**Background**

A group of medical laboratories sends samples by road between its collection points and a central laboratory, and traffic delays them. Its own flight team wants a hexacopter medical delivery drone that flies fixed routes automatically with an insulated sample box. The team will build, fly and repair the aircraft itself.

**Goals**

- Carry 2 kg of samples in racks of 170 × 110 × 140 mm.
- Fly 3 km out and 3 km back on one charge, at about 10 m/s.
- Hover fully loaded for 15 minutes to empty, drawing no more than 1,730 W.
- Keep samples that start at 5 °C from warming by more than 3 K in 15 minutes at 35 °C outside.
- Leave the box on the pad after landing, with nobody present. The box must stay held if power fails, and staff must be able to free it by hand without power.
- Let one person renew the energy supply without tools in 3 minutes.

**Constraints**

- Volume: 40 a year. Unit cost: under 9,000 US dollars, with tooling spread over the first year.
- It is carried through a 1.65 m door, whichever way it faces and with the propellers in any position.
- Loaded mass: at most 14 kg.
- The existing chargers serve 22.2 V packs with XT90 connectors.
- Touchdowns reach 2 g and may fall on two landing points, with a quarter of the force sideways. The box floor must take 60 N downwards.
- If one rotor stops, the others must still have the thrust to carry the loaded aircraft.
- If all propulsion stops, it must come down at 7 m/s or less, even with the flight computer dead.
- A button on the aircraft and the pilot's remote control must each stop the rotors without the flight computer.
- It works outdoors in sun and light rain.

---

## What the routes ask for

I budget 10.2 kg for the aircraft with its empty box, so 12.2 kg loaded. Hover then needs 12.2 × 9.81 / 6 = 20 N a rotor.

Out and back is 6 km, or 10 minutes at 10 m/s. Two 22.2 V, 10 Ah packs hold 444 Wh. At 1,730 W they last 15.4 minutes, or 12 with a fifth in reserve.

A 2 g touchdown on two feet puts 12.2 × 9.81 × 2 / 2 = 120 N on a foot, with 30 N sideways.

## Main choices

| Choice | Weighed against | Why the other loses |
|---|---|---|
| 17-inch propellers, 1.47 m over the tips | 15-inch | At equal efficiency, hover power rises as 17/15, to about 1,960 W |
| | 19-inch, about 1.63 m with the same 90 mm between neighbouring tips | Leaves about 12 mm a side in the door; 17-inch leaves 88 mm |
| Four legs on the arms | Skids under the frame | They start beside the 299 mm box and need cross tubes for the same stance |
| Packs on top of the frame | Packs between the plates | 52 mm packs do not fit the 44 mm gap |
| Aluminium arm tubes | Carbon tubes | They save about 0.23 kg over six arms, but cost more |

The parachute takes the centre, with one pack on each side. The box hangs below, and the avionics sit between frame and latch.

## Six rotors and one servo

| Axis | Needs | Has |
|---|---|---|
| Each rotor, direct drive | 0.45 N m in hover, 0.87 N m at full throttle | 0.6 N m rated, 0.95 N m peak |
| Latch | About 1.5 N m for a moment, an estimate to be tested | 0.8 N m rated, 2.5 N m peak |

With a thrust coefficient of 0.08, a rotor gives about 22 N at 4,800 rpm and 41 N at 6,600 rpm. I reckon hover at 4,800 rpm, a tenth above the 20 N, to leave something for steering in wind. The shafts take 6 × 0.45 × 503 = 1,360 W in hover. At 80% efficiency, and with the electronics added, that makes about 1,730 W.

If one rotor stops and the opposite one idles, four carry 30 N each. Thrust suffices, but with alternating spin directions heading can no longer be held independently. The parachute backs this case.

## Arms, frame and hard landings

Two 2 mm plates stand 44 mm apart. Each 25 × 1 mm arm tube lies in split clamps at 100 and 160 mm radius and rises 6° outwards, which costs 0.5% of the thrust.

The tube is weakest at the dowel hole in its outer clamp. The foot's 120 N acts 354 mm further out, and 30 N dragging the foot outwards acts 431 mm below: 55.4 N m / 377 mm³ = 147 MPa. Three times that at the hole's edge is 441 MPa, against about 500 MPa yield.

The 14 × 1 mm leg sees (120 × sin 31° + 30 × cos 31°) × 434 mm = 38 N m at the socket's mouth, or 306 MPa. Across the arm, the 30 N would turn the clamp round it, so a 5 mm steel pin crosses both.

Opening at 20 m/s, a parachute sized for 13 kg at 6 m/s pulls 127 × (20/6)² = 1.4 kN. Its bridle ends at two M4 eye bolts in posts that are screwed to both plates. If one bolt took everything, it would see 1,400 / 8.8 = 160 MPa.

## A latch that needs no power to hold

A servo horn pushes two links, and these rock two jaws under a head on the box. When shut, the horn lies 12° past dead centre against a stop, with a spring pulling it there. The box's weight acts inboard of the jaw pivots and presses the horn harder onto the stop.

At 3 g, box and samples put 47 N on each jaw. With at most 3.5 mm of lever against the tail's 23 mm, this adds at most 7 N to a link, on top of the squeeze of the rubber seat pads.

A funnel leads the head in from about 12 mm aside. A switch reports the head home before the jaws shut. A handle on the horn is meant to open the latch by hand.

## Keeping samples cool

The box has a double wall with foam between. With 15 mm of foam over about 0.25 m², it gains 0.025 / 0.015 × 0.25 × 30 K = 12.5 W. In 15 minutes that warms 2 kg of samples by about 1.3 K. The well is 200 × 132 mm at the floor and 157 mm deep under the lid.

## Current, stopping and cables

Hover takes 1,730 / 22.2 = 78 A at 12.2 kg, and 1,900 / 22.2 = 86 A at the 13.0 kg drawn. At full throttle each arm takes about 34 A, behind a 40 A fuse and its own power switch on the distribution board. Button, remote receiver and parachute trigger each open all six switches over a line that does not pass the autopilot. Fed through the autopilot, the receiver would go dead with it, and the remote could no longer stop the rotors. Its 5 V therefore comes only from a small regulator of its own on the distribution board, fed ahead of the six switches, and reaches it by the same lead as its stop line.

Supply and signal leads run inside the arm tubes, through foam bungs. Looms hang below the avionics' sockets, so that drips leave them there. Dome cables make a loop along the hinge. The 0.45 kg avionics deck hangs on four 2 N/mm gel mounts: √(8,000 / 0.45) / 2π = 21 Hz, well under the rotors' 80 Hz.

## What the main pieces are made of

| Pieces | Material | Process and what it asks |
|---|---|---|
| Frame, motor and parachute plates, rear shelf, links | 7075-T6 | Laser-cut, kept flat |
| Battery tray, hinge and socket brackets, cargo carrier | 5052-H32 | Laser-cut and bent; 7075-T6 would crack at these tight bends |
| Arm and leg tubes | 7075-T6 | Sawn, drilled in a jig |
| Root clamps, horn, jaws | 6061-T6 | Milled; the horn's inner spline broached |
| Frame posts, collars, handle | 6061-T6 | Turned |
| Jaw pins; jaw bushes | Stainless 303; bronze | Turned |
| Pods, leg clamps, latch housing, masts, box adapter | PA12 | Nylon powder printing; no moulds, metal inserts for M3 threads |
| Bowl and dome | ABS | Vacuum formed, so drafted; drawn with an even 1.5 mm wall, which in fact thins where the sheet stretches |
| Box and lid | PP, foam core | Rotation moulded, each in one hollow piece |
| Feet | EPDM | Moulded, stretched onto the legs |
| Circuit boards | FR4 | Etched, varnished |

Motors, controllers, propellers, servo, packs, parachute, radios, cameras and connectors are bought.

## Building and opening it

The clamps' lower halves, the posts and the power harness go on the lower plate first. Each arm is wired on the bench, laid in, clamped and plugged. Then come the upper plate, parachute and battery tray, followed by legs, avionics, packs, dome, latch and bowl. Propellers go on before power is connected.

For new packs, two quarter-turn catches free the dome, which swings back onto cord stays with its leads connected. The packs are held by straps, and their plugs sit at the rear window. The clamp screws lie under the upper plate, so the plate comes off without freeing the arms. In return, changing an arm means removing that plate.

## Check against the brief

- **2 kg and rack size:** met; the rack has 17 mm above it.
- **6 km route:** to be tested; 10 of 11 usable minutes at 13.0 kg, if cruise draws no more than hover.
- **15 minutes, 1,730 W:** both missed as drawn. The loaded aircraft comes to about 13.0 kg, which takes about 1,900 W and leaves 14 minutes. At 12.2 kg it would be 15.4 minutes by calculation, to be tested, with a margin of only 3%. At least 13.0 − 12.2 = 0.8 kg must therefore come out: carbon arm tubes would give 0.23 kg at a higher price, if their drilled holes stand the drop test, and where the rest can go without weakening the arms for landing has to be worked out.
- **Warming:** about 1.3 K by calculation, to be tested.
- **Release, holding and hand opening:** the first two met by layout. Hand opening is not shown: if it takes the latch's estimated 1.5 N m, the handle, 16 mm from the horn's axis, needs 1.5 / 0.016 = 94 N. That is a lot for fingers, so a longer lever has to be worked out; the force to turn the unpowered servo by hand comes on top and is to be tested. The box falls 28 mm and lands at 0.74 m/s. The laboratories must still say whether their sample tubes stand that; if not, the box needs soft feet.
- **Renewing energy:** no tools needed; the 3 minutes are to be tested.
- **Door:** met, 1.47 m.
- **Mass:** met, but over the budget of 12.2 kg. The metal pieces and cables bring it to 13.0 kg or a little more, which is still inside 14 kg but uses up the parachute's rating.
- **22.2 V and XT90:** met. At full throttle each plug would carry over 100 A against its 90 A rating, so the autopilot is set to hold each pack to 90 A, using the current sensors in the battery leads; what this leaves for gusts has to be flown.
- **Landing:** not shown yet. At 13.0 kg the edge of the arm's dowel hole sees 441 × 13.0 / 12.2 = 470 MPa, with only about 6% in hand and repeated landings left out. A thicker tube wall, or a dowel at the tube's side, has to be worked out. So does the stress at the leg's bolt hole, just inside the socket, when the foot is pushed across the arm; the printed leg clamps and their inserts need a drop test.
- **60 N on the box floor:** to be tested.
- **One rotor stopped:** thrust met, 32 of 41 N at 13.0 kg. That takes 0.68 N m against 0.6 N m rated, so it is for a prompt landing only, and heading is not held.
- **Descent:** 6 m/s at 13 kg by the parachute's rating, to be tested. Its trigger has its own inertial sensor and cell, so it can fire with the flight computer dead. At the 14 kg limit it would sink at 6 × √(14 / 13) = 6.2 m/s, still under 7, but above 13 kg the maker must confirm the parachute's strength.
- **Independent stop:** met by layout for button and remote. Both work if the flight computer hangs, and also if it loses power, because the receiver has a regulator of its own.
- **Rain and sun:** to be tested. The shell is open to the air, so bungs, drains and varnish do the work.
- **Cost:** not costed; parts, work and a fortieth of the tooling have to be added up against the 9,000 dollars before release. Aluminium instead of carbon, printed parts without moulds, formed shells and a standard servo serve it; carbon arm tubes for the lighter build would take back some of that.

The receiver's own supply and the limit on pack current must be tried before anyone flies the aircraft. The model that follows does not yet have the lighter build, the stronger arm joint or the longer latch lever. These hold up release too, since your hover time and power, hard landings and hand opening depend on them.

design.py (build123d, millimetres) builds the pieces and their assembly, and ends with product, the parts list, where each made piece names the folder of its shop programs. Its other words: bodies: what moves as one, the first standing still; joins: how the copies of a body hold; joints: a tree, each at 0 in the pose drawn; after: joints that move first; holds_by: the pair that keeps a setting, or hand, or load; stops: copies that meet at the end of a range; loops: pins that close a linkage; followers: pushed along until they touch; springs: their two ends; cables: drawn only; order: each copy with the way it comes from, and how far; show: about six seconds of the product at work; comes_out: pulls right out; carries: the load of its use; yearly: how many are made in a year; spec: the ratings, loads, sizes and flows of such a product; drives: what moves each axis; tools: tool points with their payload; balances: it walks, flies, swims or balances. Part 1 of 4:

FILE: design.py
"""Hexacopter medical delivery drone. +x is forward, between the two red arms."""
import math
from functools import cache

from build123d import *


def sin(degrees):
    return math.sin(math.radians(degrees))


def cos(degrees):
    return math.cos(math.radians(degrees))


def tan(degrees):
    return math.tan(math.radians(degrees))


def ring(radius, angles):
    return [(radius * cos(a), radius * sin(a)) for a in angles]


def grid(xs, ys):
    return [(x, y) for x in xs for y in ys]


def both(size):
    return (size, -size)


def mirrored(half):
    """A closed outline from its half on the +y side."""
    return [(x, -y) for x, y in half] + half[::-1]


# Holes for screws and inserts
M2_CLEAR = 2.4
M3_CLEAR = 3.4
M4_CLEAR = 4.5
M3_HEAD_ROOM = 6.2
CLINCH_HOLE = 4.2
INSERT_D = 4
INSERT_L = 6
INSERT_HOLE = 7.5
WAVE_T = 0.5  # DIN 137 wave washers, pressed flat
DOWEL_PRESS = 0.02
FLANGE_CORNER = 5

# Legs
LEG_ANGLES = (30, 150, 210, 330)
LEG_STATION = 260  # along the arm
LEG_SPLAY = 31  # from the vertical
LEG_REACH = 500  # from the arm's axis to the centre of the foot
LEG_D = 14
LEG_WALL = 1
LEG_START = 20  # the tube's upper end, along the leg
LEG_L = 486
LEG_BOLT = 58  # cross bolt, along the leg
LEG_PLAY = 0.2
LEG_CLAMP_L = 38
LEG_CLAMP_W = 44
LEG_CLAMP_H = 16
LEG_PIN_D = 5  # a steel pin across the arm's neutral axis: a side load on the foot cannot turn the clamp
LEG_PIN_L = 40
SOCKET_L = 66
SOCKET_D = 20
FOOT_R = 13
FOOT_TOP = 26
FOOT_GRIP = 0.8  # the rubber stretches 6%

# Arms
ARM_ANGLES = (30, 90, 150, 210, 270, 330)
BAY_ANGLES = (0, 60, 120, 180, 240, 300)
RED_ARMS = (30, 330)
SIDE_ARMS = [a for a in ARM_ANGLES if a not in LEG_ANGLES]
DIHEDRAL = 6
ARM_Z = FOOT_R + LEG_REACH * cos(LEG_SPLAY) - LEG_STATION * sin(DIHEDRAL)  # where the arms' axes meet
ARM_D = 25
ARM_WALL = 1
ARM_START = 90  # the tube's inner end, along the arm
ARM_L = 400
BUNG_T = 10  # foam in both ends of a tube keeps rain out, and the leads off its edges
BUNG_HOLE = 7.4
MOTOR_STATION = 530  # along the arm
SPLIT = 0.2  # half the gap of a printed clamp
EAR_TOP = 6.5  # seat of its screws
EAR_Y = 16.5  # their offset from the tube
LEG_CLAMP_SCREWS = grid(both(13), both(EAR_Y))

# Centre frame
PLATE_T = 2
LOWER_Z = 404
FRAME_GAP = 44  # between the plates
PLATE_R = 168
PLATE_TIP = 26
FLOOR_Z = LOWER_Z + PLATE_T
UPPER_Z = FLOOR_Z + FRAME_GAP
ROOF_Z = UPPER_Z + PLATE_T
INNER_R = 100  # the two root clamps of each arm
OUTER_R = 160
ROOT_T = 10
ROOT_W = 40
ROOT_SCREW_Y = 16
ROOT_LOW = 20
ROOT_HIGH = 26
ROOT_STEP = 4  # one ear of each half is lower, so that a cap fits one way round only
ROOT_SINK = (6, 4)  # diameter, depth: the clamp screws lie under the upper plate, which comes off without freeing the arms
CAP_SCREW_Y = 10  # the upper plate's own screws
CAP_THREAD = 7
CAP_DRILL = 8
DOWEL_X = 2  # off the saddle's middle, and into the lower plate: a saddle fits one way round only
DOWEL_D = 3
DOWEL_L = 18  # the outer saddle's also clocks the tube
KEY_DOWEL_L = 8
DOWEL_HOLE = 3.4
PEG_D = 4
PEG_HOLE = 4.4
PEG_X = -65  # clocks the pod on its tube
DOWEL_STATION = (OUTER_R + DOWEL_X) / cos(DIHEDRAL) - (ARM_D - ARM_WALL) / 2 * tan(DIHEDRAL)
SIDE_BAYS = (60, 120, 240, 300)
POST_D = 6
SPIGOT_HOLE = 5  # the rim posts are bonded in, so that they stay when the bowl is off
SPIGOT = (4.8, 1.8)  # diameter, length
TAP_DRILL = 2.5
POST_ENDS = {3: (0.5, 8, 10), 4: (0.7, 11.5, 13)}  # thread: pitch, tapped and drilled depth
EDGE = 0.3
SPACER_IN = 68
SPACER_OUT = 140
ANCHORS = ring(SPACER_IN, (0, 180))  # M4 posts through both plates take the parachute's bridle: 1.4 kN when it opens at 20 m/s
CORNER_POSTS = ring(SPACER_OUT, SIDE_BAYS)
TRAY_POSTS = CORNER_POSTS + ANCHORS
GROMMET_R = 77
GROMMET_HOLE = 14  # its bore passes a signal plug
BAY_WINDOW = mirrored([(78, 14), (112, 26)])
CABLE_WINDOW = mirrored([(78, 14), (104, 26)])  # front and rear
NOTCH_X = -148  # way for the battery leads
HATCH_D = 120  # over the distribution board's plugs
HATCH_SCREWS = ring(SPACER_IN, SIDE_BAYS)
END_POSTS = ring(SPACER_OUT, (0, 180))
SPACERS = CORNER_POSTS + HATCH_SCREWS + END_POSTS

# Motor pod, about the motor's axis on the arm's axis
POD_TAIL = -88
POD_AF = 31  # across the flats of the sleeve
POD_FLOOR = -8
POD_TOP = 10
POD_NOSE = 16
POD_WALL = 2
POD_SEAT = ARM_START + ARM_L - MOTOR_STATION + 0.2
POD_RIM = [(-39, 19), (-30, 24), (-5, 26), (27, 23), (42, 11)]
POD_KEEL = [(-39, 14), (-30, 18), (-5, 19), (27, 18), (40, 10)]
POD_SCREWS = grid((-83, -46), both(EAR_Y))
NECK_Y = 17.5  # two solid cheeks carry the rotor's moment from the motor plate's rear screws to the clamp's front ones
NECK_END = -24
NECK_R = 4  # blends them into the pod's rear wall
NECK_PLAY = 0.5  # round the tube's end
CABLE_WAY_Y = 10
PLATE_SCREWS = grid((-28, 25), both(EAR_Y))
ESC_X0 = -33  # speed controller, under the pod
ESC_X1 = 20
ESC_W = 31
ESC_H = 13
ESC_SCREWS = [(-17, 0), (14, 0)]
PHASE_X = -2  # mouth of its three-pole socket, inside the pod
PHASE_W = 18
PHASE_PIN = 5.5
PHASE_PLUG_L = 14
PHASE_GROMMET = (-30, 0)
LAMP_X = 30
LAMP_SCREWS = grid((LAMP_X,), both(7))

# Outrunner: four M3 on a 25 circle; propeller face: 4 mm pilot, two M3 at 12 centres
MOTOR_D = 52
MOTOR_H = 31
STATOR_D = 44
STATOR_Z0 = 8
STATOR_Z1 = 22
SHAFT_D = 5
PILOT_D = 4
BEARING_D = 13  # 695 ZZ
BEARING_W = 4
BEARING_ZS = (2, 18)
MOTOR_SCREWS = ring(12.5, (45, 135, 225, 315))
PROP_SCREWS = ring(6, (0, 180))
PROP_PITCH = 178  # 17 x 7 inch
PROP_HUB_D = 24
PROP_HUB_H = 7
PROP_CAP_D = 22
PROP_CAP_T = 3
BLADE = [(9, 14, 4.5), (25, 19, 4), (45, 31, 3.6), (70, 39, 3.4), (100, 39, 3), (135, 35, 2.5), (170, 28, 2), (200, 20, 1.4),
         (216, 10, 0.9)]  # radius, chord, thickness
PROP_ANGLES = (172, 145, 77, 86, 57, 96)  # from each arm

# Bowl: radius and height of the outer face between the arms, and under an arm
SKIN = 1.5  # wall of bowl and dome
BOWL_Z = 298
RIM_Z = 450.5
RIM_R = 228
BOWL_OPENING = 240
SADDLE_ANGLE = 9  # half the width of the saddle under an arm
BOWL_FLOOR_R = 143
BOWL_CORNER = 4
BOWL_DRAFT = 8
FLANGE_R = 211
BOWL_WALL = [(151, 330), (158, 360), (171, 393), (187, 423), (198, 440), (204, 447.5), (FLANGE_R, RIM_Z), (236, RIM_Z)]
BOWL_SADDLE = [(152, 330), (162, 359), (177, 388), (191, 406), (200, 413), (206, 416), (212, 418), (236, 423)]
RIM_SCREW_R = 216
RIM_SCREW_ANGLE = 15
RIM_SCREWS = ring(RIM_SCREW_R, [a + s for a in ARM_ANGLES for s in both(RIM_SCREW_ANGLE)])
FRONT_WINDOW = (68, 324, 396)  # width, sill, head
REAR_WINDOW = (124, 396, 442)
WINDOW_R = 8
STROBE_ANGLES = (90, 180, 270)
STROBE_Z = 328
STROBE_D = 28
STROBE_WASHER_T = 2  # rubber: it beds on the curved wall
STUD_HOLE = 8.5
STUD_L = 9

DOME_TOP = 553  # 6.7 over the packs' corners: they may swell by a tenth
DOME_R = 278
BRIM_Z = 466
LIP_Z = 455.4
HINGE_X = -234  # the dome swings open to the rear for a battery change, with all its leads connected
HINGE_Z = 463
DOME_SWING = 100  # past upright: it rests on two stays and on the heels of its knuckles
KNUCKLE_Y = (36, 46.5)
HEEL = 7  # behind the hinge, when open
HINGE_EAR_Y = 50
HINGE_EAR_W = 16
HINGE_EAR_H = 17
HINGE_HOLE = 4.2
LEAF_T = 3.5
LEAF_ANGLE = 13
LEAF_SCREWS = ring(RIM_SCREW_R, (172, 180, 188))
CATCH_ARMS = RED_ARMS  # two captive quarter-turn fasteners hold it shut
CATCH_HOLE = 6.5
CATCH_SCREWS = grid((0,), both(17.5))
CATCH_GROOVE = -2.6  # from the brim's outer face
CATCH_SEAT = -6
CATCH_FOOT = ROOF_Z + PLATE_T - BRIM_Z
DOME_CLIPS = [(80, 90), (180, 145), (186, 180), (180, 215)]  # radius, angle: they lead its cables to the hinge
FRAME_CLIPS = grid((-196,), both(62))
RIM_POST_L = BRIM_Z - SKIN - ROOF_Z - PLATE_T
GASKET_W = 5.5  # foam strips between the arms: they bed the lip, and the shell stays open to the air
GASKET_T = 5
GASKET_ANGLE = 40
GASKET_BAYS = [a for a in BAY_ANGLES if a != 180]
MAST_Y = 150
MAST_Z = 522
MAST_PADS = [(0, y, MAST_Z) for y in both(MAST_Y)]
WHIP_PAD = (69, 35, 549)
STUB_PAD = (-100, -137, 507)
PAD_D = 26
ANTENNA_HOLE = 6.5
MAST_PAD_D = 38
MAST_L = 37
MAST_D = 15
MAST_BORE = 11  # passes the receiver's plug
MAST_KEY = (0, 135, 225)  # uneven screws at both ends keep the compass's heading
MAST_SCREWS = ring(11, MAST_KEY)
PUCK_SCREWS = ring(20, MAST_KEY)
MAST_TOP_T = 3
HOLDER_ARM = 270
HOLDER_STATION = 253
HOLDER_Y = 31
HOLDER_T = 3
HOLDER_PINCH = 19.5
PINCH_W = 11
CHUTE_D = 86
CHUTE_H = 98
CHUTE_Z = ROOF_Z + PLATE_T
CHUTE_HOLE = 100  # in the dome, which swings clear of the canister's cap
SEAL_D = 108  # a foam collar on the canister: the dome comes down on it and lifts off without drag
SEAL_Z = 543.2
BRIDLE_D = 3  # aramid cord, 6 kN
EYE_Z = 10
CHUTE_SCREWS = ring(34, (45, 135, 225, 315))

# Batteries and their plugs: apart from the rear shelf
SHEET_T = 1.5
COLLAR_L = 4
TRAY_X = 76
TRAY_Y = 128
STOP_W = 36
STOP_H = 14
TRAY_Z = ROOF_Z + COLLAR_L
PACK_L = 160
PACK_W = 65
PACK_H = 52
PACK_Y = 78
STRAP_X = 52
STRAP_W = 20
PAD_T = 1
BRACKET_X0 = -186  # the sockets' bracket stays inside the bowl's rim
BRACKET_X1 = -148
BRACKET_H = 28
BRACKET_SCREWS = grid((-162,), both(14))
SHELF_X0 = -230  # the shelf unscrews from outside, and the bowl then drops off
SHELF_X1 = -171
SHELF_W = 116
SHELF_SCREWS = grid((-179,), both(40))
XT90_Y = 36
XT90_Z = 16
XT90_W = 22
XT90_H = 11
XT90_SCREW = 16
XT90_PIN = 5.5
BUTTON_X = -208
BUTTON_H = 14
JACK_D = 3.6  # round push-on plugs of strobes, button and antennas
JACK_L = 4
ROUND_PLUG_L = 8
SENSOR_X = -116  # current sensors
SENSOR_Y = 28
PLUG_GRIP = 0.04  # interference of a plug in its socket

# Boards
BOARD_T = 1.6
BOARD_POST_L = 14  # two diameters of thread at each end
PDB_APOTHEM = 50  # power distribution board
PDB_SCREWS = ring(49, SIDE_BAYS)
PDB_TOP = FLOOR_Z + BOARD_POST_L + BOARD_T
HEADER_PIN = 1.25  # half the pitch of a JST-XH header
REGULATOR_L = 108
REGULATOR_W = 56
REGULATOR_AT = (-24, -55)
REGULATOR_SCREWS = grid(both(49.5), both(23.5))
PDB_PLUS = (-8, 4.5)  # battery leads, on each side
PDB_MINUS = (2, 11)
PDB_PLUG_R = 37
PDB_FEEDS = {"feed 1": 60, "feed 2": 300}  # the small plugs, by their angle
PDB_STOPS = {"trigger": 0, "button": 120, "receiver": 240}
RECEIVER_REGULATOR_AT = (20, 0)  # the remote must stop the rotors even when the autopilot has no power
XT60_R = 38
XT60_W = 15.6
XT60_H = 8.2
XT60_END = 33
XT60_PIN = 3.6
REGULATOR_PLUGS = {"feed 1": (-37, -22), "feed 2": (-25, -22), "inlet 1": (-35.5, 22), "inlet 2": (-16, 22), "computer": (4, 22),
                   "servo": (38, -22), "strobe 1": (4, -22), "strobe 2": (15, -22), "strobe 3": (26, -22)}

# Cargo carrier and avionics deck
CARRIER_Z = 338
CARRIER_POSTS = ring(122, SIDE_BAYS)
CARRIER_POST_D = 8
CARRIER_POST_L = LOWER_Z - CARRIER_Z - PLATE_T
CARRIER_X = 76  # a channel: its two flanges span between the posts
CARRIER_Y = 114
CARRIER_H = 18
SHIELD_X = 120  # carries the front camera, and keeps spray from the front window off the deck
SHIELD_W = 76
SHIELD_H = 62
SHIELD_SCREWS = grid((131,), both(24))
CAMERA_DROP = 44
CAMERA_SCREW = 6
DAMPERS = grid(both(84), both(28))  # the 0.45 kg deck hangs from the frame at 21 Hz, well under the rotors' 80 Hz
DAMPER_H = 14
DECK_L = 186
DECK_W = 170
DECK_R = 24
DECK_Z = LOWER_Z - DAMPER_H - PLATE_T  # the units hang under it: it is their roof, and their sockets are reached from below
UNITS = {  # x, y, length, width, height
    "Autopilot": (0, 0, 84, 44, 18),
    "Companion computer": (-28, 55, 88, 52, 18),
    "Cellular modem": (50, 54, 52, 36, 14),
    "Telemetry radio": (60, -54, 52, 30, 14),
    "Control receiver": (-70, 0, 30, 42, 14),
    "Parachute trigger": (68, 0, 32, 44, 14),
}
PORT_L = 9
PORT_W = 4.5
PORT_DEPTH = 3
PORT_PITCH = 12
PORT_MARGIN = 7
SIGNAL_PLUG_H = 7
PORTS = {  # each unit's sockets: what is plugged in, column and row from the middle of the lid
    "Autopilot": {
        "motor 3": (-2.5, 1), "left current": (-1.5, 1), "computer": (-0.5, 1),
        "motor 2": (0.5, 1), "left satellite": (1.5, 1), "motor 1": (2.5, 1),
        "receiver": (-2.5, 0), "seat": (-1.5, 0), "latch": (-0.5, 0), "inlet 2": (0.5, 0), "radio": (1.5, 0), "trigger": (2.5, 0),
        "motor 4": (-2.5, -1), "right current": (-1.5, -1), "inlet 1": (-0.5, -1),
        "motor 5": (0.5, -1), "right satellite": (1.5, -1), "motor 6": (2.5, -1),
    },
    "Companion computer": {
        "supply": (-2.5, -1), "landing camera": (1.5, -1), "rangefinder": (2.5, -1),
        "autopilot": (0.5, 1), "front camera": (1.5, 1), "modem": (2.5, 1),
    },
    "Cellular modem": {"computer": (-1, 1), "antenna": (1, -1)},
    "Telemetry radio": {"autopilot": (-1, 1), "antenna": (1, 1)},
    "Control receiver": {"autopilot": (0.5, 1), "antenna": (-0.5, 0), "stop": (-0.5, -1)},
    "Parachute trigger": {"autopilot": (-0.5, 1), "ejector": (0.5, 0), "stop": (0.5, -1)},
}

# Cargo latch
HORN_Z = 317
HORN_R = 10
HORN_W = 10
HORN_T = 5
OVER_CENTRE = 12  # degrees past dead centre when shut
LATCH_TRAVEL = 100
HANDLE_R = 16  # the horn's third corner: its handle opens the latch without power, and takes the closing spring
HANDLE_ANGLE = -65
HANDLE_L = 44
HANDLE_AT = ring(HANDLE_R, [HANDLE_ANGLE])
SPRING_PEG = (56, 16, 303)
SPRING_D = 8
SPRING_WIRE = 0.7
HOOK_GROOVE = 4.5
LINK_L = 40
LINK_W = 9
LINK_T = 2.5
SHOULDER_D = 4
SHOULDER_L = 4
JAW_X = HORN_R * cos(OVER_CENTRE) + math.sqrt(LINK_L**2 - (HORN_R * sin(OVER_CENTRE)) ** 2)
JAW_Z = 294
JAW_T = 8
HANDLE_GROOVE = SPRING_PEG[1] - JAW_T / 2
HOOK_Z = 270
HEAD_T = 6  # the adapter's head, which the jaws hook under
HEAD_PLAY = 0.6  # between two printed pieces
HEAD_L = 98
HEAD_W = 60
JAW_PIN_D = 4.96
JAW_PIN_HEAD = 8
BUSH_D = 7
BUSH_BORE = 5
CHEEK_IN = 4.3
CHEEK_OUT = 9
CLIP_GROOVE = 4
JAW_PIN_GROOVE = 2 * CHEEK_OUT + 0.5
JAW_PIN_L = 2 * CHEEK_OUT + 3
JAW_PIN_HEAD_H = 1.5
CLIP_GROOVE_W = 0.75
BUSH_PRESS = 0.03
LATCH_SCREWS = grid(both(41.5), both(28))
GUIDE_PLAY = 0.5  # a funnel round the head leads it in from 12 mm aside
GUIDE_FLARE = 10
GUIDE_ZS = (260, 271)  # mouth, throat
SEAT_PADS = grid(both(38), both(22))  # the jaws draw the head against four rubber pads
SEAT_PAD = (10, 4)  # diameter, height
SEAT_SQUEEZE = 0.6
SEAT_PAD_Z = HOOK_Z + HEAD_T + SEAT_PAD[1] - SEAT_SQUEEZE
SEAT_SWITCH_X = -18  # the head presses it: the jaws then shut by themselves, and never on a head that is not home
SEAT_PLUNGER = 7.5
SERVO_FACE = -4.5
SERVO_FLANGE = -14
SERVO_SCREWS = grid((-14, 34), both(5))  # standard servo: 40 x 20, holes 48 x 10
SPLINE = [p for k in range(25) for p in ring(2.95, [k * 14.4]) + ring(2.7, [k * 14.4 + 7.2])]  # 25-tooth servo spline
SWITCH_X = -JAW_X - 10.5
SWITCH_T = 5.8
SWITCH_SCREWS = both(3.25)  # subminiature microswitch: M2 at 6.5 centres

# Cooler: height, half length and half width at the middle of the sides, and at the corners
COOLER_FOOT = (28, 127, 86, 114, 80)
COOLER_RIM = (215, 148, 90, 138, 84)
LID_TOP = 243
COOLER_SKIN = 2
WELL_X = 116
WELL_Y = 70
WELL_FLOOR = 48
LID_PLUG = 10
LID_SCREWS = grid(both(127), (0,))
ADAPTER_SCREWS = grid(both(80), (0,))
RIVET_NUT_D = 6
RIVET_NUT_L = 10
BODY_NUT_D = 7  # M5
LID_HOLE = 9.9
LID_SLEEVE_D = 10  # carries the thumb screw's force through the foam to the rivet nut's head
LID_SLEEVE_WALL = 2
LID_SLEEVE_L = LID_TOP - COOLER_RIM[0] - 0.5
ADAPTER_L = 276
ADAPTER_W = 108
ADAPTER_H = 25
ADAPTER_FLOOR = 3
KNOB_SEAT = 27  # the thumb screws stand free above the adapter's rim, and open in six turns

# Sensor housing, about the point where the leg's axis leaves its underside
HOUSING_LEG = 330
HOUSING_Z = 140
HOUSING_AT = (-33, 13)
HOUSING_L = 52
HOUSING_W = 44
HOUSING_PINCH = (14, 8)
HOUSING_SLIT = 36
OUTLET_X = -13.5
TIE_STATIONS = (120, 235)  # along the leg
HOUSING_SCREWS = [(-20, -16), (20, 16)]  # about the housing's middle
LANDING_CAMERA_AT = (-13, 7)
RANGER_AT = (5, 0)
SENSOR_SCREWS = [(LANDING_CAMERA_AT[0], LANDING_CAMERA_AT[1] + s) for s in both(8.5)] + [(RANGER_AT[0], s) for s in both(13)]

SIDE = Plane((0, 0, 0), x_dir=(1, 0, 0), z_dir=(0, 1, 0))  # looks along +y; its own y is -z
CUT = Mode.SUBTRACT
WORLD, FLIP = Location(), Rot(180, 0, 0)


# ---------------------------------------------------------------- features


def rod(d, z0, z1, at=((0, 0),), plane=Plane.XY, mode=Mode.ADD):
    with Locations(*[plane.location * Pos(x, y, (z0 + z1) / 2) for x, y in at]):
        Cylinder(d / 2, abs(z1 - z0), mode=mode)


def bore(d, z0, z1, at=((0, 0),), plane=Plane.XY):
    rod(d, z0, z1, at, plane, CUT)


def block(xs, ys, zs, mode=Mode.ADD, plane=Plane.XY):
    with Locations(plane.location * Pos(*(sum(span) / 2 for span in (xs, ys, zs)))):
        Box(*(abs(a - b) for a, b in (xs, ys, zs)), mode=mode)


def outline(points, radius=0, plane=Plane.XY):
    """A polygon with rounded corners; radius is one size, or one for each corner."""
    radii = radius if isinstance(radius, list) else [radius] * len(points)
    clockwise = sum(a[0] * b[1] - a[1] * b[0] for a, b in zip(points, points[1:] + points[:1])) < 0
    with BuildSketch(plane) as sketch:
        Polygon(*(points[::-1] if clockwise else points), align=None)
        for corner, r in zip(points, radii):
            if r:
                fillet(sketch.vertices().sort_by_distance((*corner, 0))[0], r)
    return sketch.sketch


def panel(length, width, radius, at=((0, 0),), plane=Plane.XY):
    with BuildSketch(plane) as sketch:
        with Locations(*at):
            RectangleRounded(length, width, radius)
    return sketch.sketch


def level(z):
    return Plane.XY.offset(z)


def turned(points, radius=0, mode=Mode.ADD):
    revolve(outline(points, radius, Plane.XZ), Axis.Z, mode=mode)


def hexagon(across_flats, z0, z1, mode=Mode.ADD):
    extrude(outline(ring(across_flats / 2 / cos(30), BAY_ANGLES), 0, level(z0)), z1 - z0, mode=mode)


def swung(points, angle):
    return [(x * cos(angle) - y * sin(angle), x * sin(angle) + y * cos(angle)) for x, y in points]


def flange(x, way, height, t, ys):
    """A flange bent up from a sheet on z = 0, with an inside radius of t. Its outer face lies at x and looks along way."""
    corners = [(x - way * 3 * t, 0), (x, 0), (x, height), (x - way * t, height), (x - way * t, t), (x - way * 3 * t, t)]
    extrude(outline(corners, [0, 2 * t, 0, 0, t, 0], Plane.XZ.offset(-max(ys))), max(ys) - min(ys))


def axis_z(radius):
    return ARM_Z + radius * tan(DIHEDRAL)


def root_screws(radius, y=ROOT_SCREW_Y):
    return [p for a in ARM_ANGLES for p in swung(grid((radius,), both(y)), a)]


def unit_screws(name):
    x, y, length, width, _ = UNITS[name]
    return [(x + s * (length / 2 - 5), y + s * (width / 2 - 5)) for s in both(1)]


# ---------------------------------------------------------------- centre frame


def frame_plate():
    """What both centre plates have: six tips, twelve windows, and the holes of the posts."""
    extrude(outline([p for a in ARM_ANGLES for p in swung([(PLATE_R, -PLATE_TIP), (PLATE_R, PLATE_TIP)], a)], 8), PLATE_T)
    for a in BAY_ANGLES:
        extrude(outline(swung(BAY_WINDOW if a in SIDE_BAYS else CABLE_WINDOW, a), 6), PLATE_T, mode=CUT)
    for a in ARM_ANGLES:
        extrude(outline(swung(mirrored([(114, 17), (146, 21)]), a), 8), PLATE_T, mode=CUT)
    bore(M3_CLEAR, 0, PLATE_T, SPACERS)
    bore(M4_CLEAR, 0, PLATE_T, ANCHORS)


def make_lower_plate():
    with BuildPart() as plate:
        frame_plate()
        extrude(panel(20, 48, 4, [(-159, 0)]), PLATE_T)  # tongue under the sockets' bracket
        bore(M3_CLEAR, 0, PLATE_T, root_screws(INNER_R) + root_screws(OUTER_R) + CARRIER_POSTS + PDB_SCREWS + DAMPERS)
        bore(DOWEL_HOLE, 0, PLATE_T, ring(INNER_R + DOWEL_X, ARM_ANGLES) + ring(OUTER_R + DOWEL_X, ARM_ANGLES))
        bore(CLINCH_HOLE, 0, PLATE_T, BRACKET_SCREWS + SHIELD_SCREWS)
        bore(GROMMET_HOLE, 0, PLATE_T, ring(GROMMET_R, ARM_ANGLES))
        bore(70, 0, PLATE_T)
    return plate.part


def make_upper_plate():
    with BuildPart() as plate:
        frame_plate()
        extrude(panel(30, 56, 6, [(NOTCH_X - 15, 0)]), PLATE_T, mode=CUT)
        bore(HATCH_D, 0, PLATE_T)
        bore(M3_CLEAR, 0, PLATE_T, root_screws(INNER_R, CAP_SCREW_Y) + root_screws(OUTER_R, CAP_SCREW_Y))
    return plate.part


def make_parachute_plate():
    """Bridges the upper plate's opening and carries the canister."""
    with BuildPart() as plate:
        extrude(panel(90, 132, 8), PLATE_T)
        bore(M3_CLEAR, 0, PLATE_T, CHUTE_SCREWS + HATCH_SCREWS)
    return plate.part


def post(d, length, thread=3):
    """A round post with a thread in both ends; short ones are tapped through."""
    pitch, tapped_to, drilled_to = POST_ENDS[thread]
    with BuildPart() as piece:
        rod(d, 0, length)
        chamfer(piece.edges().filter_by(GeomType.CIRCLE), EDGE)
        if length < 2 * drilled_to:
            bore(thread, 0, length)
        else:
            for end, way in ((0, 1), (length, -1)):
                bore(thread, end, end + way * tapped_to)
                bore(thread - pitch, end, end + way * drilled_to)
    return piece.part


def make_anchor_post():
    return post(CARRIER_POST_D, FRAME_GAP, 4)


def make_spacer():
    return post(POST_D, FRAME_GAP)


def make_carrier_post():
    return post(CARRIER_POST_D, CARRIER_POST_L)


def make_rim_post():
    with BuildPart() as piece:
        add(post(CARRIER_POST_D, RIM_POST_L))
        rod(SPIGOT[0], RIM_POST_L, RIM_POST_L + SPIGOT[1])
        chamfer(piece.edges().sort_by(Axis.Z)[-1], EDGE)
        bore(3, 0, RIM_POST_L + SPIGOT[1])
    return piece.part


def make_board_post():
    return post(POST_D, BOARD_POST_L)


def make_tray_collar():
    with BuildPart() as collar:
        rod(CARRIER_POST_D, 0, COLLAR_L)
        chamfer(collar.edges().filter_by(GeomType.CIRCLE), EDGE)
        bore(M4_CLEAR, 0, COLLAR_L)
    return collar.part


ROOT_CLAMPS = {  # height, and the tube's axis over the face that lies on the plate
    "inner_saddle": (ROOT_LOW, axis_z(INNER_R) - FLOOR_Z),
    "outer_saddle": (ROOT_HIGH, axis_z(OUTER_R) - FLOOR_Z),
    "inner_cap": (ROOT_HIGH, UPPER_Z - axis_z(INNER_R)),
    "outer_cap": (ROOT_LOW, UPPER_Z - axis_z(OUTER_R)),
}


def root_clamp(height, axis, low_ear):
    """Half of a split clamp; its seat rises along +x by the arms' dihedral."""
    block(both(ROOT_T / 2), both(ROOT_W / 2), (0, height))
    with BuildSketch(Plane((0, 0, axis), x_dir=(-sin(DIHEDRAL), 0, cos(DIHEDRAL)), z_dir=(cos(DIHEDRAL), 0, sin(DIHEDRAL)))) as seat:
        SlotCenterPoint((ARM_D / 2, 0), (0, 0), ARM_D)
    extrude(seat.sketch, ROOT_T, both=True, mode=CUT)
    block(both(ROOT_T), (0, low_ear * ROOT_W), (height - ROOT_STEP, height), CUT)


def root_saddle(name):
    height, axis = ROOT_CLAMPS[name]
    with BuildPart() as saddle:
        root_clamp(height, axis, -1)
        bore(3, 0, height, grid((0,), both(ROOT_SCREW_Y)))
        bore(DOWEL_D - DOWEL_PRESS, 0, height, [(DOWEL_X, 0)])
    return saddle.part


def root_cap(name):
    height, axis = ROOT_CLAMPS[name]
    with BuildPart() as cap:
        root_clamp(height, axis, 1)
        bore(M3_CLEAR, 0, height, grid((0,), both(ROOT_SCREW_Y)))
        bore(ROOT_SINK[0], 0, ROOT_SINK[1], grid((0,), both(ROOT_SCREW_Y)))
        bore(3, 0, CAP_THREAD, grid((0,), both(CAP_SCREW_Y)))
        bore(TAP_DRILL, 0, CAP_DRILL, grid((0,), both(CAP_SCREW_Y)))
    return cap.part


def make_inner_saddle():
    return root_saddle("inner_saddle")


def make_outer_saddle():
    return root_saddle("outer_saddle")


def make_inner_cap():
    return root_cap("inner_cap")


def make_outer_cap():
    return root_cap("outer_cap")


def shell_fork(angle):
    """Reaches from an outer root clamp to the two rim posts beside its arm."""
    tip = swung([(RIM_SCREW_R - 7, 7), (RIM_SCREW_R + 5.5, 7), (RIM_SCREW_R + 5.5, -8)], RIM_SCREW_ANGLE)
    extrude(outline(swung(mirrored([(OUTER_R - 7, 22), *tip, (OUTER_R + 9, 12)]), angle), 3), PLATE_T)
    bore(M3_CLEAR, 0, PLATE_T, swung(grid((OUTER_R,), both(CAP_SCREW_Y)), angle))


def make_shell_bracket():
    bar = [(RIM_SCREW_R - 5, 24), (RIM_SCREW_R - 13, 50), (RIM_SCREW_R - 3, 52), (RIM_SCREW_R + 5, 24)]  # carries a catch of the dome
    with BuildPart() as bracket:
        shell_fork(0)
        extrude(outline(mirrored(bar)), PLATE_T)
        bore(SPIGOT_HOLE, 0, PLATE_T, ring(RIM_SCREW_R, both(RIM_SCREW_ANGLE)))
        bore(4, 0, PLATE_T, [(RIM_SCREW_R + x, y) for x, y in CATCH_SCREWS])  # wide: the catch is set to its stud
    return bracket.part


def make_hinge_bracket():
    """The two rear shell brackets in one, with the ears of the dome's hinge; its +y points aft."""
    ear, inside = [-HINGE_X + s for s in both(HINGE_EAR_W / 2)], HINGE_EAR_Y - 2 * PLATE_T
    with BuildPart() as bracket:
        for a in (60, 120):
            shell_fork(a)
        extrude(outline([(-56, 200), (56, 200), (54, 212), (inside, 222), (-inside, 222), (-54, 212)]), PLATE_T)
        for way in both(1):
            block((way * (KNUCKLE_Y[0] - 4), way * inside), (RIM_SCREW_R, max(ear)), (0, PLATE_T))
            flange(way * HINGE_EAR_Y, way, HINGE_EAR_H, PLATE_T, ear)
        fillet(bracket.edges().filter_by(Axis.X).group_by(Axis.Z)[-1], FLANGE_CORNER)
        bore(SPIGOT_HOLE, 0, PLATE_T, ring(RIM_SCREW_R, [a + s for a in (60, 120) for s in both(RIM_SCREW_ANGLE)]))
        bore(HINGE_HOLE, -HINGE_EAR_Y, HINGE_EAR_Y, [(-HINGE_X, HINGE_Z - ROOF_Z)], Plane.YZ)
    return bracket.part


def make_grommet():
    r, top = GROMMET_HOLE / 2, PLATE_T + 1.5
    with BuildPart() as grommet:
        turned([(r - 1.5, -1.5), (r + 1.2, -1.5), (r + 1.2, 0), (r, 0), (r, PLATE_T), (r + 1.2, PLATE_T), (r + 1.2, top), (r - 1.5, top)])
    return grommet.part


def cable_window(grow, z):
    with BuildSketch(level(z)) as window:
        add(outline(CABLE_WINDOW, 6))
        if grow:
            offset(amount=grow)
    return window.sketch


def make_window_edging():
    with BuildPart() as edging:
        extrude(cable_window(0, 0), PLATE_T)
        for z in (-1, PLATE_T):
            extrude(cable_window(1.2, z), 1)
        extrude(cable_window(-1.5, -1), PLATE_T + 2, mode=CUT)
    return edging.part


def make_notch_edging():
    with BuildPart() as edging:
        block((-1.5, 3), both(22), (-1, PLATE_T + 1))
        block((0, 3), both(22), (0, PLATE_T), CUT)
    return edging.part


# ---------------------------------------------------------------- arms and rotors


def make_side_arm_tube():
    with BuildPart() as tube:
        rod(ARM_D, 0, ARM_L, plane=Plane.YZ)
        bore(ARM_D - 2 * ARM_WALL, 0, ARM_L, plane=Plane.YZ)
        bore(DOWEL_HOLE, -ARM_D, 0, [(DOWEL_STATION - ARM_START, 0)])  # both holes clock the motor
        bore(PEG_HOLE, -ARM_D, 0, [(MOTOR_STATION + PEG_X - ARM_START, 0)])
    return tube.part


def make_leg_arm_tube():
    with BuildPart() as tube:
        add(make_side_arm_tube())
        bore(LEG_PIN_D - DOWEL_PRESS, -ARM_D, ARM_D, [(LEG_STATION - ARM_START, 0)], SIDE)
    return tube.part


def make_tube_bung():
    with BuildPart() as bung:
        rod(ARM_D - ARM_WALL, 0, BUNG_T)
        bore(BUNG_HOLE, 0, BUNG_T)
        block(both(0.4), (0, ARM_D), (0, BUNG_T), CUT)  # the leads go in by this slit, which the tube closes
    return bung.part


def half_sleeve(side, end):
    """One half of the pod's eight-sided sleeve."""
    flat, half = POD_AF / 2, POD_AF / 2 * tan(22.5)
    corners = [(flat, SPLIT), (flat, half), (half, flat), (-half, flat), (-flat, half), (-flat, SPLIT)]
    extrude(outline([(y, side * z) for y, z in corners], 0, Plane.YZ.offset(POD_TAIL)), end - POD_TAIL)


def pod_section(z, inset=0):
    share = (z - POD_FLOOR) / (POD_TOP - POD_FLOOR)
    half = [(a + (c - a) * share, b + (d - b) * share - inset) for (a, b), (c, d) in zip(POD_KEEL, POD_RIM)]
    half[0], half[-1] = (half[0][0] + inset, half[0][1]), (half[-1][0] - inset, half[-1][1])
    return outline(mirrored(half), [2, 8, 40, 12, 5, 5, 12, 40, 8, 2], level(z))


def make_motor_pod():
    ear, wall = POD_SCREWS[-1][0], POD_RIM[0][0]
    with BuildPart() as room:
        loft([pod_section(POD_FLOOR + POD_WALL, POD_WALL), pod_section(POD_TOP + 1, POD_WALL)], ruled=True)
        bore(9, POD_FLOOR, POD_NOSE, PLATE_SCREWS)
        for x, y in PLATE_SCREWS:
            block((x - 4, x + 4), (y, 2 * y), (POD_FLOOR, POD_NOSE), CUT)
        block((34, 50), both(30), (POD_FLOOR, POD_NOSE), CUT)
        for way in both(1):
            block((POD_SEAT, NECK_END), (way * CABLE_WAY_Y, way * POD_AF), (POD_FLOOR, POD_NOSE), CUT)
    with BuildPart() as pod:
        loft([pod_section(POD_FLOOR), pod_section(POD_TOP)], ruled=True)
        loft([outline(mirrored([(34, 16.5), (41.5, 10)]), 1, level(POD_TOP)), outline(mirrored([(34, 12), (38, 8)]), 1, level(POD_NOSE))],
             ruled=True)
        half_sleeve(-1, ESC_X0 - 2)
        rod(9, -SPLIT - 9, -SPLIT, POD_SCREWS)
        block((ear, NECK_END), both(NECK_Y), (POD_FLOOR, -SPLIT))
        block((wall, NECK_END), both(NECK_Y), (POD_FLOOR, POD_TOP))
        fillet(pod.edges().filter_by(Axis.Y).sort_by_distance((wall, 0, -SPLIT))[0], NECK_R)
        fillet(pod.edges().filter_by(Axis.Y).sort_by_distance((ESC_X0 - 2, 0, POD_FLOOR))[0], 1.5)
        add(room.part, mode=CUT)  # cable room
        bore(ARM_D, POD_TAIL, POD_SEAT, plane=Plane.YZ)
        block((POD_TAIL, POD_SEAT + NECK_PLAY), both(ARM_D / 2 + NECK_PLAY), (-SPLIT, POD_TOP), CUT)  # the tube's way in
        block((POD_SEAT, -30), both(CABLE_WAY_Y), (POD_FLOOR + POD_WALL, POD_TOP), CUT)  # cable way from the tube
        extrude(panel(11, PHASE_W + 2, 1, grid((-27.5, PHASE_X - 5), (0,)), level(POD_FLOOR)), POD_WALL, mode=CUT)  # controller's leads, socket
        block((POD_SEAT - 1, POD_SEAT + 3), both(3), (-POD_AF, 0), CUT)  # drain, at the room's lowest place
        rod(PEG_D, -ARM_D / 2 - 1, -ARM_D / 2 + 2.5, [(PEG_X, 0)])
        chamfer(pod.edges().filter_by(GeomType.CIRCLE).sort_by_distance((PEG_X, 0, -ARM_D / 2 + 2.5))[0], 0.5)
        bore(INSERT_D, -SPLIT - INSERT_HOLE, 0, POD_SCREWS)
        bore(INSERT_D, POD_TOP - INSERT_HOLE, POD_TOP, PLATE_SCREWS)
        bore(M3_CLEAR, POD_FLOOR, POD_FLOOR + POD_WALL, ESC_SCREWS + LAMP_SCREWS + [(LAMP_X, 0)])
    return pod.part


def make_pod_cap():
    toe = POD_RIM[0][0] - NECK_R
    with BuildPart() as cap:
        half_sleeve(1, POD_SEAT + 0.4)
        rod(9, SPLIT, EAR_TOP, POD_SCREWS)
        bore(ARM_D, POD_TAIL, 0, plane=Plane.YZ)
        extrude(outline([(toe, SPLIT), (0, SPLIT), (0, SPLIT - toe)], 0, Plane.XZ), POD_AF, both=True, mode=CUT)  # clears the neck's blend
        bore(M3_CLEAR, 0, EAR_TOP, POD_SCREWS)
        bore(M3_HEAD_ROOM, EAR_TOP, POD_AF, POD_SCREWS)
    return cap.part


def make_motor_plate():
    with BuildPart() as plate:
        extrude(outline(mirrored(POD_RIM[:-1] + [(33.5, 17.5)]), [2, 8, 40, 10, 2, 2, 10, 40, 8, 2]), PLATE_T)
        bore(M3_CLEAR, 0, PLATE_T, PLATE_SCREWS + MOTOR_SCREWS)
        bore(12, 0, PLATE_T)
        bore(GROMMET_HOLE, 0, PLATE_T, [PHASE_GROMMET])
    return plate.part


def make_motor_base():
    with BuildPart() as base:
        turned([(5.5, 0), (20, 0), (23, 3), (23, 5), (8, 5), (8, STATOR_Z1), (5.5, STATOR_Z1)])
        bore(BEARING_D, 0, BEARING_ZS[0] + BEARING_W)
        bore(BEARING_D, BEARING_ZS[1], STATOR_Z1)
        bore(3, 0, 5, MOTOR_SCREWS)
        bore(7, 0, 5, ring(15, (0, 90, 270)))  # air inlets
    return base.part


def make_motor_stator():
    middle, stack = (STATOR_Z0 + STATOR_Z1) / 2, STATOR_Z1 - STATOR_Z0
    with BuildPart() as stator:
        rod(STATOR_D, STATOR_Z0, STATOR_Z1)
        bore(STATOR_D - 2.4, STATOR_Z0, STATOR_Z1)
        rod(26, STATOR_Z0, STATOR_Z1)
        with Locations((0, 0, middle)):
            with PolarLocations(16.7, 18):
                Box(8.6, 4.1, stack + 3)  # wound teeth
            with PolarLocations(STATOR_D / 2, 18, 10):
                Box(4, 1.4, stack, mode=CUT)
        bore(16, 0, MOTOR_H)
    return stator.part


def make_motor_bearing():
    with BuildPart() as bearing:
        rod(BEARING_D, 0, BEARING_W)
        bore(SHAFT_D, 0, BEARING_W)
    return bearing.part


def make_motor_rotor():
    r, shaft, low = MOTOR_D / 2, SHAFT_D / 2 - 0.02, BEARING_ZS[0] - 0.05
    with BuildPart() as bell:
        turned([(0, 0.6), (3.6, 0.6), (3.6, low), (shaft, low), (shaft, STATOR_Z1 + 0.05), (3.6, STATOR_Z1 + 0.05), (3.6, 24), (10, 24),
                (10, 26.5), (r - 1.5, 24.5), (r - 1.5, 6), (r, 6), (r, 22.6), (r - 0.4, 23), (r, 23.4),  # seam of the magnet ring and its cap
                (r, 25.5), (r - 1.5, 27), (10, 29), (10, MOTOR_H), (PILOT_D / 2, MOTOR_H),
                (PILOT_D / 2, MOTOR_H + 9), (PILOT_D / 2 - 0.5, MOTOR_H + 9.5), (0, MOTOR_H + 9.5)])
        for a in BAY_ANGLES:
            extrude(outline(swung(mirrored([(12, 4), (21, 9.5)]), a), 2, level(23)), 8, mode=CUT)  # vents
        with Locations((0, 0, (STATOR_Z0 + STATOR_Z1) / 2)):
            with PolarLocations(STATOR_D / 2 + 1.6, 24):
                Box(2.6, 4.6, STATOR_Z1 - STATOR_Z0)  # magnets, 0.3 off the teeth
        bore(3, 24, MOTOR_H, PROP_SCREWS)
    return bell.part


def blade_section(radius, chord, thick, hand):
    """A cambered aerofoil at its blade angle; hand 1 turns anticlockwise, seen from above."""
    angle = min(math.degrees(math.atan(PROP_PITCH / (2 * math.pi * radius))), 0.7 * radius, 22)
    upper = [(-0.5, -0.1), (-0.2, 0.45), (0.15, 0.65), (0.4, 0.4), (0.5, -0.1)]
    lower = [(0.5, -0.1), (0.4, -0.35), (0.15, -0.35), (-0.2, -0.25), (-0.5, -0.25)]
    upper, lower = ([(hand * y, z + PROP_HUB_H / 2) for y, z in swung([(u * chord, v * thick) for u, v in side], angle)]
                    for side in (upper, lower))
    with BuildSketch(Plane.YZ.offset(radius)) as section:
        with BuildLine():
            Spline(*upper)
            Spline(*lower)
            Line(lower[-1], upper[0])
        make_face()
    return section.sketch


def propeller(hand):
    with BuildPart() as blade:
        loft([blade_section(*row, hand) for row in BLADE])
    with BuildPart() as prop:
        rod(PROP_HUB_D, 0, PROP_HUB_H)
        with PolarLocations(0, 2):
            add(blade.part)
        bore(PILOT_D + 0.05, 0, PROP_HUB_H)
        bore(3.2, 0, PROP_HUB_H, PROP_SCREWS)
    return prop.part


def make_propeller_cw():
    return propeller(-1)


def make_propeller_ccw():
    return propeller(1)


def make_hub_plate():
    with BuildPart() as cap:
        rod(PROP_CAP_D, 0, PROP_CAP_T)
        bore(PILOT_D + 0.2, 0, PROP_CAP_T)
        bore(M3_CLEAR, 0, PROP_CAP_T, PROP_SCREWS)
    return cap.part


def phase_key(grip):
    """Two clipped corners key the motor's plug."""
    y, z = (PHASE_W + grip) / 2 - 1, 2.5 + grip / 2
    return outline([(-y, -z), (y, -z), (y, z - 1.5), (y - 1.5, z), (1.5 - y, z), (-y, z - 1.5)], 0, Plane.YZ.offset(PHASE_X))


def make_speed_controller():
    with BuildPart() as case:
        block((ESC_X0, ESC_X1), both(ESC_W / 2), (POD_FLOOR - ESC_H, POD_FLOOR))
        fillet(case.edges().filter_by(Axis.Z), 3)
        chamfer(case.edges().group_by(Axis.Z)[0], 2)
        block((PHASE_X - 10, PHASE_X), both(PHASE_W / 2), (POD_FLOOR, 3.5))
        extrude(phase_key(0), -7, mode=CUT)
        bore(3, POD_FLOOR - 5, POD_FLOOR, ESC_SCREWS)
    return case.part


def make_phase_plug():
    with BuildPart() as plug:
        block((PHASE_X, PHASE_X + PHASE_PLUG_L), both(PHASE_W / 2), both(3.5))
        extrude(phase_key(PLUG_GRIP), -6.5)
    return plug.part


def make_position_lamp():
    with BuildPart() as lamp:
        extrude(outline(mirrored([(LAMP_X - 8, 14), (LAMP_X + 2, 14), (LAMP_X + 9, 10)]), 3.5), -11)
        fillet(lamp.edges().group_by(Axis.Z)[0], 3)
        extrude(panel(8, 14, 3.5, [(LAMP_X + 1, 0)]), -12.5)  # lens
        fillet(lamp.edges().group_by(Axis.Z)[0], 1.2)
        rod(3.1, 0, POD_WALL, [(LAMP_X, 0)])  # gland of the leads
        bore(3, -5, 0, LAMP_SCREWS)
    return lamp.part


# ---------------------------------------------------------------- legs

LEG_AXIS = Plane((0, 0, 0), x_dir=(0, 1, 0), z_dir=(sin(LEG_SPLAY - DIHEDRAL), 0,
                                                    -cos(LEG_SPLAY - DIHEDRAL)))  # down the leg, from its clamp
LEG_BOLT_AXIS = Plane(LEG_AXIS.z_dir * LEG_BOLT, x_dir=(1, 0, 0), z_dir=(0, 1, 0))
SLEEVE_AXIS = Plane(Rot(0, 0, HOUSING_LEG) * Rot(0, -LEG_SPLAY, 0))  # up the leg, from the sensor housing
PINCH_AXIS = Plane(SLEEVE_AXIS.location * Pos(HOUSING_PINCH[0], 0, HOUSING_PINCH[1]) * Rot(90, 0, 0))


def leg_pin_seat():
    """Blind at both ends, so that the pin is shut in."""
    bore(LEG_PIN_D, -LEG_PIN_L / 2 - 0.5, LEG_PIN_L / 2 + 0.5, plane=SIDE)


def make_leg_clamp():
    with BuildPart() as socket:
        turned([(0, 9), (16, 9), (15, 22), (11, 42), (SOCKET_D / 2 - 0.5, SOCKET_L), (0, SOCKET_L)], [0, 0, 0, 40, 1, 0])
    with BuildPart() as clamp:
        extrude(panel(LEG_CLAMP_L, LEG_CLAMP_W, 3, plane=level(-SPLIT)), SPLIT - LEG_CLAMP_H)
        fillet(clamp.edges().group_by(Axis.Z)[0], 1.5)
        add(LEG_AXIS.location * socket.part)
        rod(9, -SOCKET_D / 2, SOCKET_D / 2, plane=LEG_BOLT_AXIS)
        bore(ARM_D, -LEG_CLAMP_L, LEG_CLAMP_L, plane=Plane.YZ)
        bore(LEG_D + LEG_PLAY, LEG_START, SOCKET_L, plane=LEG_AXIS)
        chamfer(clamp.edges().filter_by(GeomType.CIRCLE).sort_by_distance(LEG_AXIS.z_dir * SOCKET_L)[0], 0.5)
        bore(M3_CLEAR, -SOCKET_D, SOCKET_D, plane=LEG_BOLT_AXIS)
        for side in both(SOCKET_D):
            bore(9, side / 2, side, plane=LEG_BOLT_AXIS)
        bore(INSERT_D, -SPLIT - INSERT_HOLE, 0, LEG_CLAMP_SCREWS)
        leg_pin_seat()
    return clamp.part


def make_leg_clamp_cap():
    with BuildPart() as cap:
        extrude(panel(LEG_CLAMP_L, LEG_CLAMP_W, 3, plane=level(SPLIT)), LEG_CLAMP_H - SPLIT)
        fillet(cap.edges().group_by(Axis.Z)[-1], 0.8)
        bore(ARM_D, -LEG_CLAMP_L, LEG_CLAMP_L, plane=Plane.YZ)
        bore(M3_CLEAR, 0, EAR_TOP, LEG_CLAMP_SCREWS)
        bore(M3_HEAD_ROOM, EAR_TOP, LEG_CLAMP_H, LEG_CLAMP_SCREWS)
        leg_pin_seat()
    return cap.part

def make_leg_tube():
    with BuildPart() as tube:
        rod(LEG_D, 0, LEG_L)
        bore(LEG_D - 2 * LEG_WALL, 0, LEG_L)
        bore(M3_CLEAR, -LEG_D, LEG_D, [(0, LEG_BOLT - LEG_START)], Plane.YZ)
    return tube.part


def make_foot():
    seat, r = LEG_REACH - LEG_START - LEG_L, (LEG_D - FOOT_GRIP) / 2
    with BuildPart() as foot:
        with BuildSketch(Plane.XZ):
            with BuildLine():
                RadiusArc((0, -FOOT_R), (FOOT_R, 0), -FOOT_R)
                Polyline((FOOT_R, 0), (FOOT_R - 1, FOOT_TOP - 5), (FOOT_R - 4, FOOT_TOP), (r + 0.8, FOOT_TOP), (r, FOOT_TOP - 1.5),
                         (r, seat), (0, seat), (0, -FOOT_R))
            make_face()
        revolve(axis=Axis.Z)
    return foot.part


def housing_form(inset):
    with BuildPart() as form:
        sizes = (HOUSING_L - 2 * inset, HOUSING_W - 2 * inset, 5 - inset, [HOUSING_AT])
        peak = SLEEVE_AXIS.z_dir * 66
        loft([panel(*sizes), panel(*sizes, level(18)),
              panel(20 - 2 * inset, 18 - 2 * inset, 5 - inset, [(peak.X, peak.Y)], level(peak.Z - inset))], ruled=True)
    return form.part


def make_sensor_housing():
    screws = [(HOUSING_AT[0] + x, HOUSING_AT[1] + y) for x, y in HOUSING_SCREWS]
    with BuildPart() as housing:
        add(housing_form(0))
        add(housing_form(2), mode=CUT)
        rod(9, 0, 10, screws)
        rod(20, 0, 72, plane=SLEEVE_AXIS)
        block((8, HOUSING_PINCH[0] + 5), both(PINCH_W / 2), (HOUSING_PINCH[1] - 6, HOUSING_PINCH[1] + 6), plane=SLEEVE_AXIS)
        bore(LEG_D + LEG_PLAY / 2, -10, 100, plane=SLEEVE_AXIS)
        block((0, 25), both(0.75), (-1, HOUSING_SLIT), CUT, SLEEVE_AXIS)  # slit
        bore(LEG_D + 2 * LEG_PLAY, HOUSING_SLIT, 100, plane=SLEEVE_AXIS)  # slides freely above the slit
        bore(M3_CLEAR, -PINCH_W, PINCH_W, plane=PINCH_AXIS)
        bore(INSERT_D, 0, INSERT_HOLE, screws)
        extrude(panel(6, 11, 1.5, [(OUTLET_X, 0)], SLEEVE_AXIS.offset(HOUSING_SLIT - 10)), 70, mode=CUT)  # passes the plugs
    return housing.part


def make_sensor_plate():
    with BuildPart() as plate:
        x, y = HOUSING_L / 2, HOUSING_W / 2
        extrude(outline([(-x, -y), (x - 7, -y), (x - 7, -5), (x, 3), (x, y), (-x, y)], 5), PLATE_T)  # clear of the leg
        bore(M3_CLEAR, 0, PLATE_T, HOUSING_SCREWS)
        bore(M2_CLEAR, 0, PLATE_T, SENSOR_SCREWS)
        bore(10.5, 0, PLATE_T, [LANDING_CAMERA_AT])
        extrude(panel(9, 19, 4, [RANGER_AT]), PLATE_T, mode=CUT)
    return plate.part


def make_landing_camera():
    with BuildPart() as camera:
        extrude(panel(18, 22, 2, [LANDING_CAMERA_AT]), 14)
        rod(10, -5, 0, [LANDING_CAMERA_AT])
        bore(7, -5, -4, [LANDING_CAMERA_AT])
        bore(2, 0, 5, SENSOR_SCREWS[:2])
    return camera.part


def make_rangefinder():
    with BuildPart() as ranger:
        extrude(panel(13, 32, 2, [RANGER_AT]), 13)
        rod(8, -3, 0, grid(RANGER_AT[:1], both(4.8)))
        bore(2, 0, 5, SENSOR_SCREWS[2:])
    return ranger.part


def make_cable_tie():
    """Drawn tight round the leg and its two cables."""
    with BuildPart() as tie:
        for t, mode in ((1, Mode.ADD), (0, CUT)):
            rod(LEG_D + 2 * t, 0, 2.5, mode=mode)
            extrude(outline([(-5 - t, -4.8), (5 + t, -4.8), (2 + t, -9.4 - t), (-2 - t, -9.4 - t)]), 2.5, mode=mode)
    return tie.part


def make_antenna_holder():
    with BuildPart() as holder:
        rod(ARM_D + 6, -9, 9, plane=Plane.YZ)
        block(both(9), (0, HOLDER_Y), (-HOLDER_T, 0))
        rod(34, -HOLDER_T, 0, [(0, HOLDER_Y)])
        block(both(5), both(PINCH_W / 2), (0, 24))
        bore(ARM_D, -12, 12, plane=Plane.YZ)
        chamfer([edge for edge in holder.edges().filter_by(GeomType.CIRCLE) if math.isclose(edge.radius, ARM_D / 2)], 0.6)
        block(both(10), both(0.75), (0, 25), CUT)  # slit
        bore(M3_CLEAR, -PINCH_W, PINCH_W, [(0, HOLDER_PINCH)], Plane.XZ)
        bore(ANTENNA_HOLE, -HOLDER_T, 0, [(0, HOLDER_Y)])
    return holder.part


# ---------------------------------------------------------------- shell


def bowl_points(angle):
    """The wall's outer face at an angle from an arm: it sinks smoothly into the saddle."""
    share = cos(90 * min(abs(angle) / SADDLE_ANGLE, 1) ** 1.5) ** 2
    return [Vector(a) + (Vector(b) - Vector(a)) * share for a, b in zip(BOWL_WALL, BOWL_SADDLE)]


def bowl_line(angle, depth):
    """Floor, corner, flared wall and flange, as radius and height, at a depth under the outer face."""
    centre, out = Vector(BOWL_FLOOR_R, BOWL_Z + BOWL_CORNER), Vector(cos(BOWL_DRAFT), -sin(BOWL_DRAFT))
    points, beside = bowl_points(angle), bowl_points(abs(angle) + 0.01)
    ends = [Vector(sin(BOWL_DRAFT), cos(BOWL_DRAFT)), (points[-1] - points[-2]).normalized()]
    face = Edge.make_spline([centre + out * BOWL_CORNER, *points[:-1]], ends)
    ways = [face.tangent_at(p) for p in points[:-2]] + [ends[1]] * 2
    for k, (point, way) in enumerate(zip(points, ways)):
        normal = Vector(-way.Y, way.X)
        flank = (beside[k] - point).dot(normal) / (point.X * math.radians(0.01))
        points[k] = point + normal * depth * math.hypot(1, flank)
    r = BOWL_CORNER - depth
    start, floor = centre + out * r, centre - Vector(0, r)
    return [Edge.make_line((BOWL_OPENING / 2 - 10, floor.Y), floor),
            Edge.make_three_point_arc(floor, centre + Vector(cos(45), -sin(45)) * r, start),
            Edge.make_spline([start, *points[:-1]], ends), Edge.make_line(points[-2], points[-1])]


def bowl_section(angle):
    outer, inner = bowl_line(angle, 0), bowl_line(angle, SKIN)
    return Face(Wire([*outer, Edge.make_line(outer[-1] @ 1, inner[-1] @ 1), *inner[::-1], Edge.make_line(inner[0] @ 0, outer[0] @ 0)]))


def six_saddles(section):
    """A section turned about z between the arms, and lofted through the saddle under each of them."""
    upright = [Rot(0, 0, a) * Plane.XZ.location * section(a) for a in (SADDLE_ANGLE * k / 8 for k in range(-8, 9))]
    with BuildPart() as sector:
        loft(upright)
        revolve(upright[-1], Axis.Z, 60 - 2 * SADDLE_ANGLE)
    with BuildPart() as whole:
        with PolarLocations(0, 6, ARM_ANGLES[0]):
            add(sector.part)
    return whole.part


@cache
def strobe_seat(angle):
    """The plane that touches the bowl's outer face at a strobe; its z points out."""
    wall = bowl_line(0 if angle in ARM_ANGLES else 30, 0)[2]
    t = min((k / 200 for k in range(100)), key=lambda t: abs((wall @ t).Y - STROBE_Z))
    point, way = wall @ t, wall % t
    return Plane(Rot(0, 0, angle) * Plane((point.X, 0, point.Y), x_dir=(0, 1, 0), z_dir=(way.Y, 0, -way.X)).location)


def make_bowl():
    with BuildPart() as bowl:
        add(six_saddles(bowl_section))
        rod(2 * RIM_R, BOWL_Z - 1, RIM_Z + 5, mode=Mode.INTERSECT)
        bore(BOWL_OPENING, BOWL_Z - 1, BOWL_Z + 5)
        for (width, sill, head), way in ((FRONT_WINDOW, 1), (REAR_WINDOW, -1)):
            extrude(panel(width, head - sill, WINDOW_R, [(0, (sill + head) / 2)], Plane.YZ), way * RIM_R, mode=CUT)
        bore(M4_CLEAR, RIM_Z - 1, RIM_Z + 5, RIM_SCREWS)  # wide, for the shell to grow in the sun
        for a in STROBE_ANGLES:
            bore(STUD_HOLE, -5, 5, plane=strobe_seat(a))
    return bowl.part


def dome_seat(d, depth):
    top = d / 2 - depth * tan(37.5)
    with BuildPart() as seat:
        turned([(0, 0), (top, 0), (top + 40 * tan(15), -40), (0, -40)], [0, 3.5 - depth, 0, 0])
    return seat.part
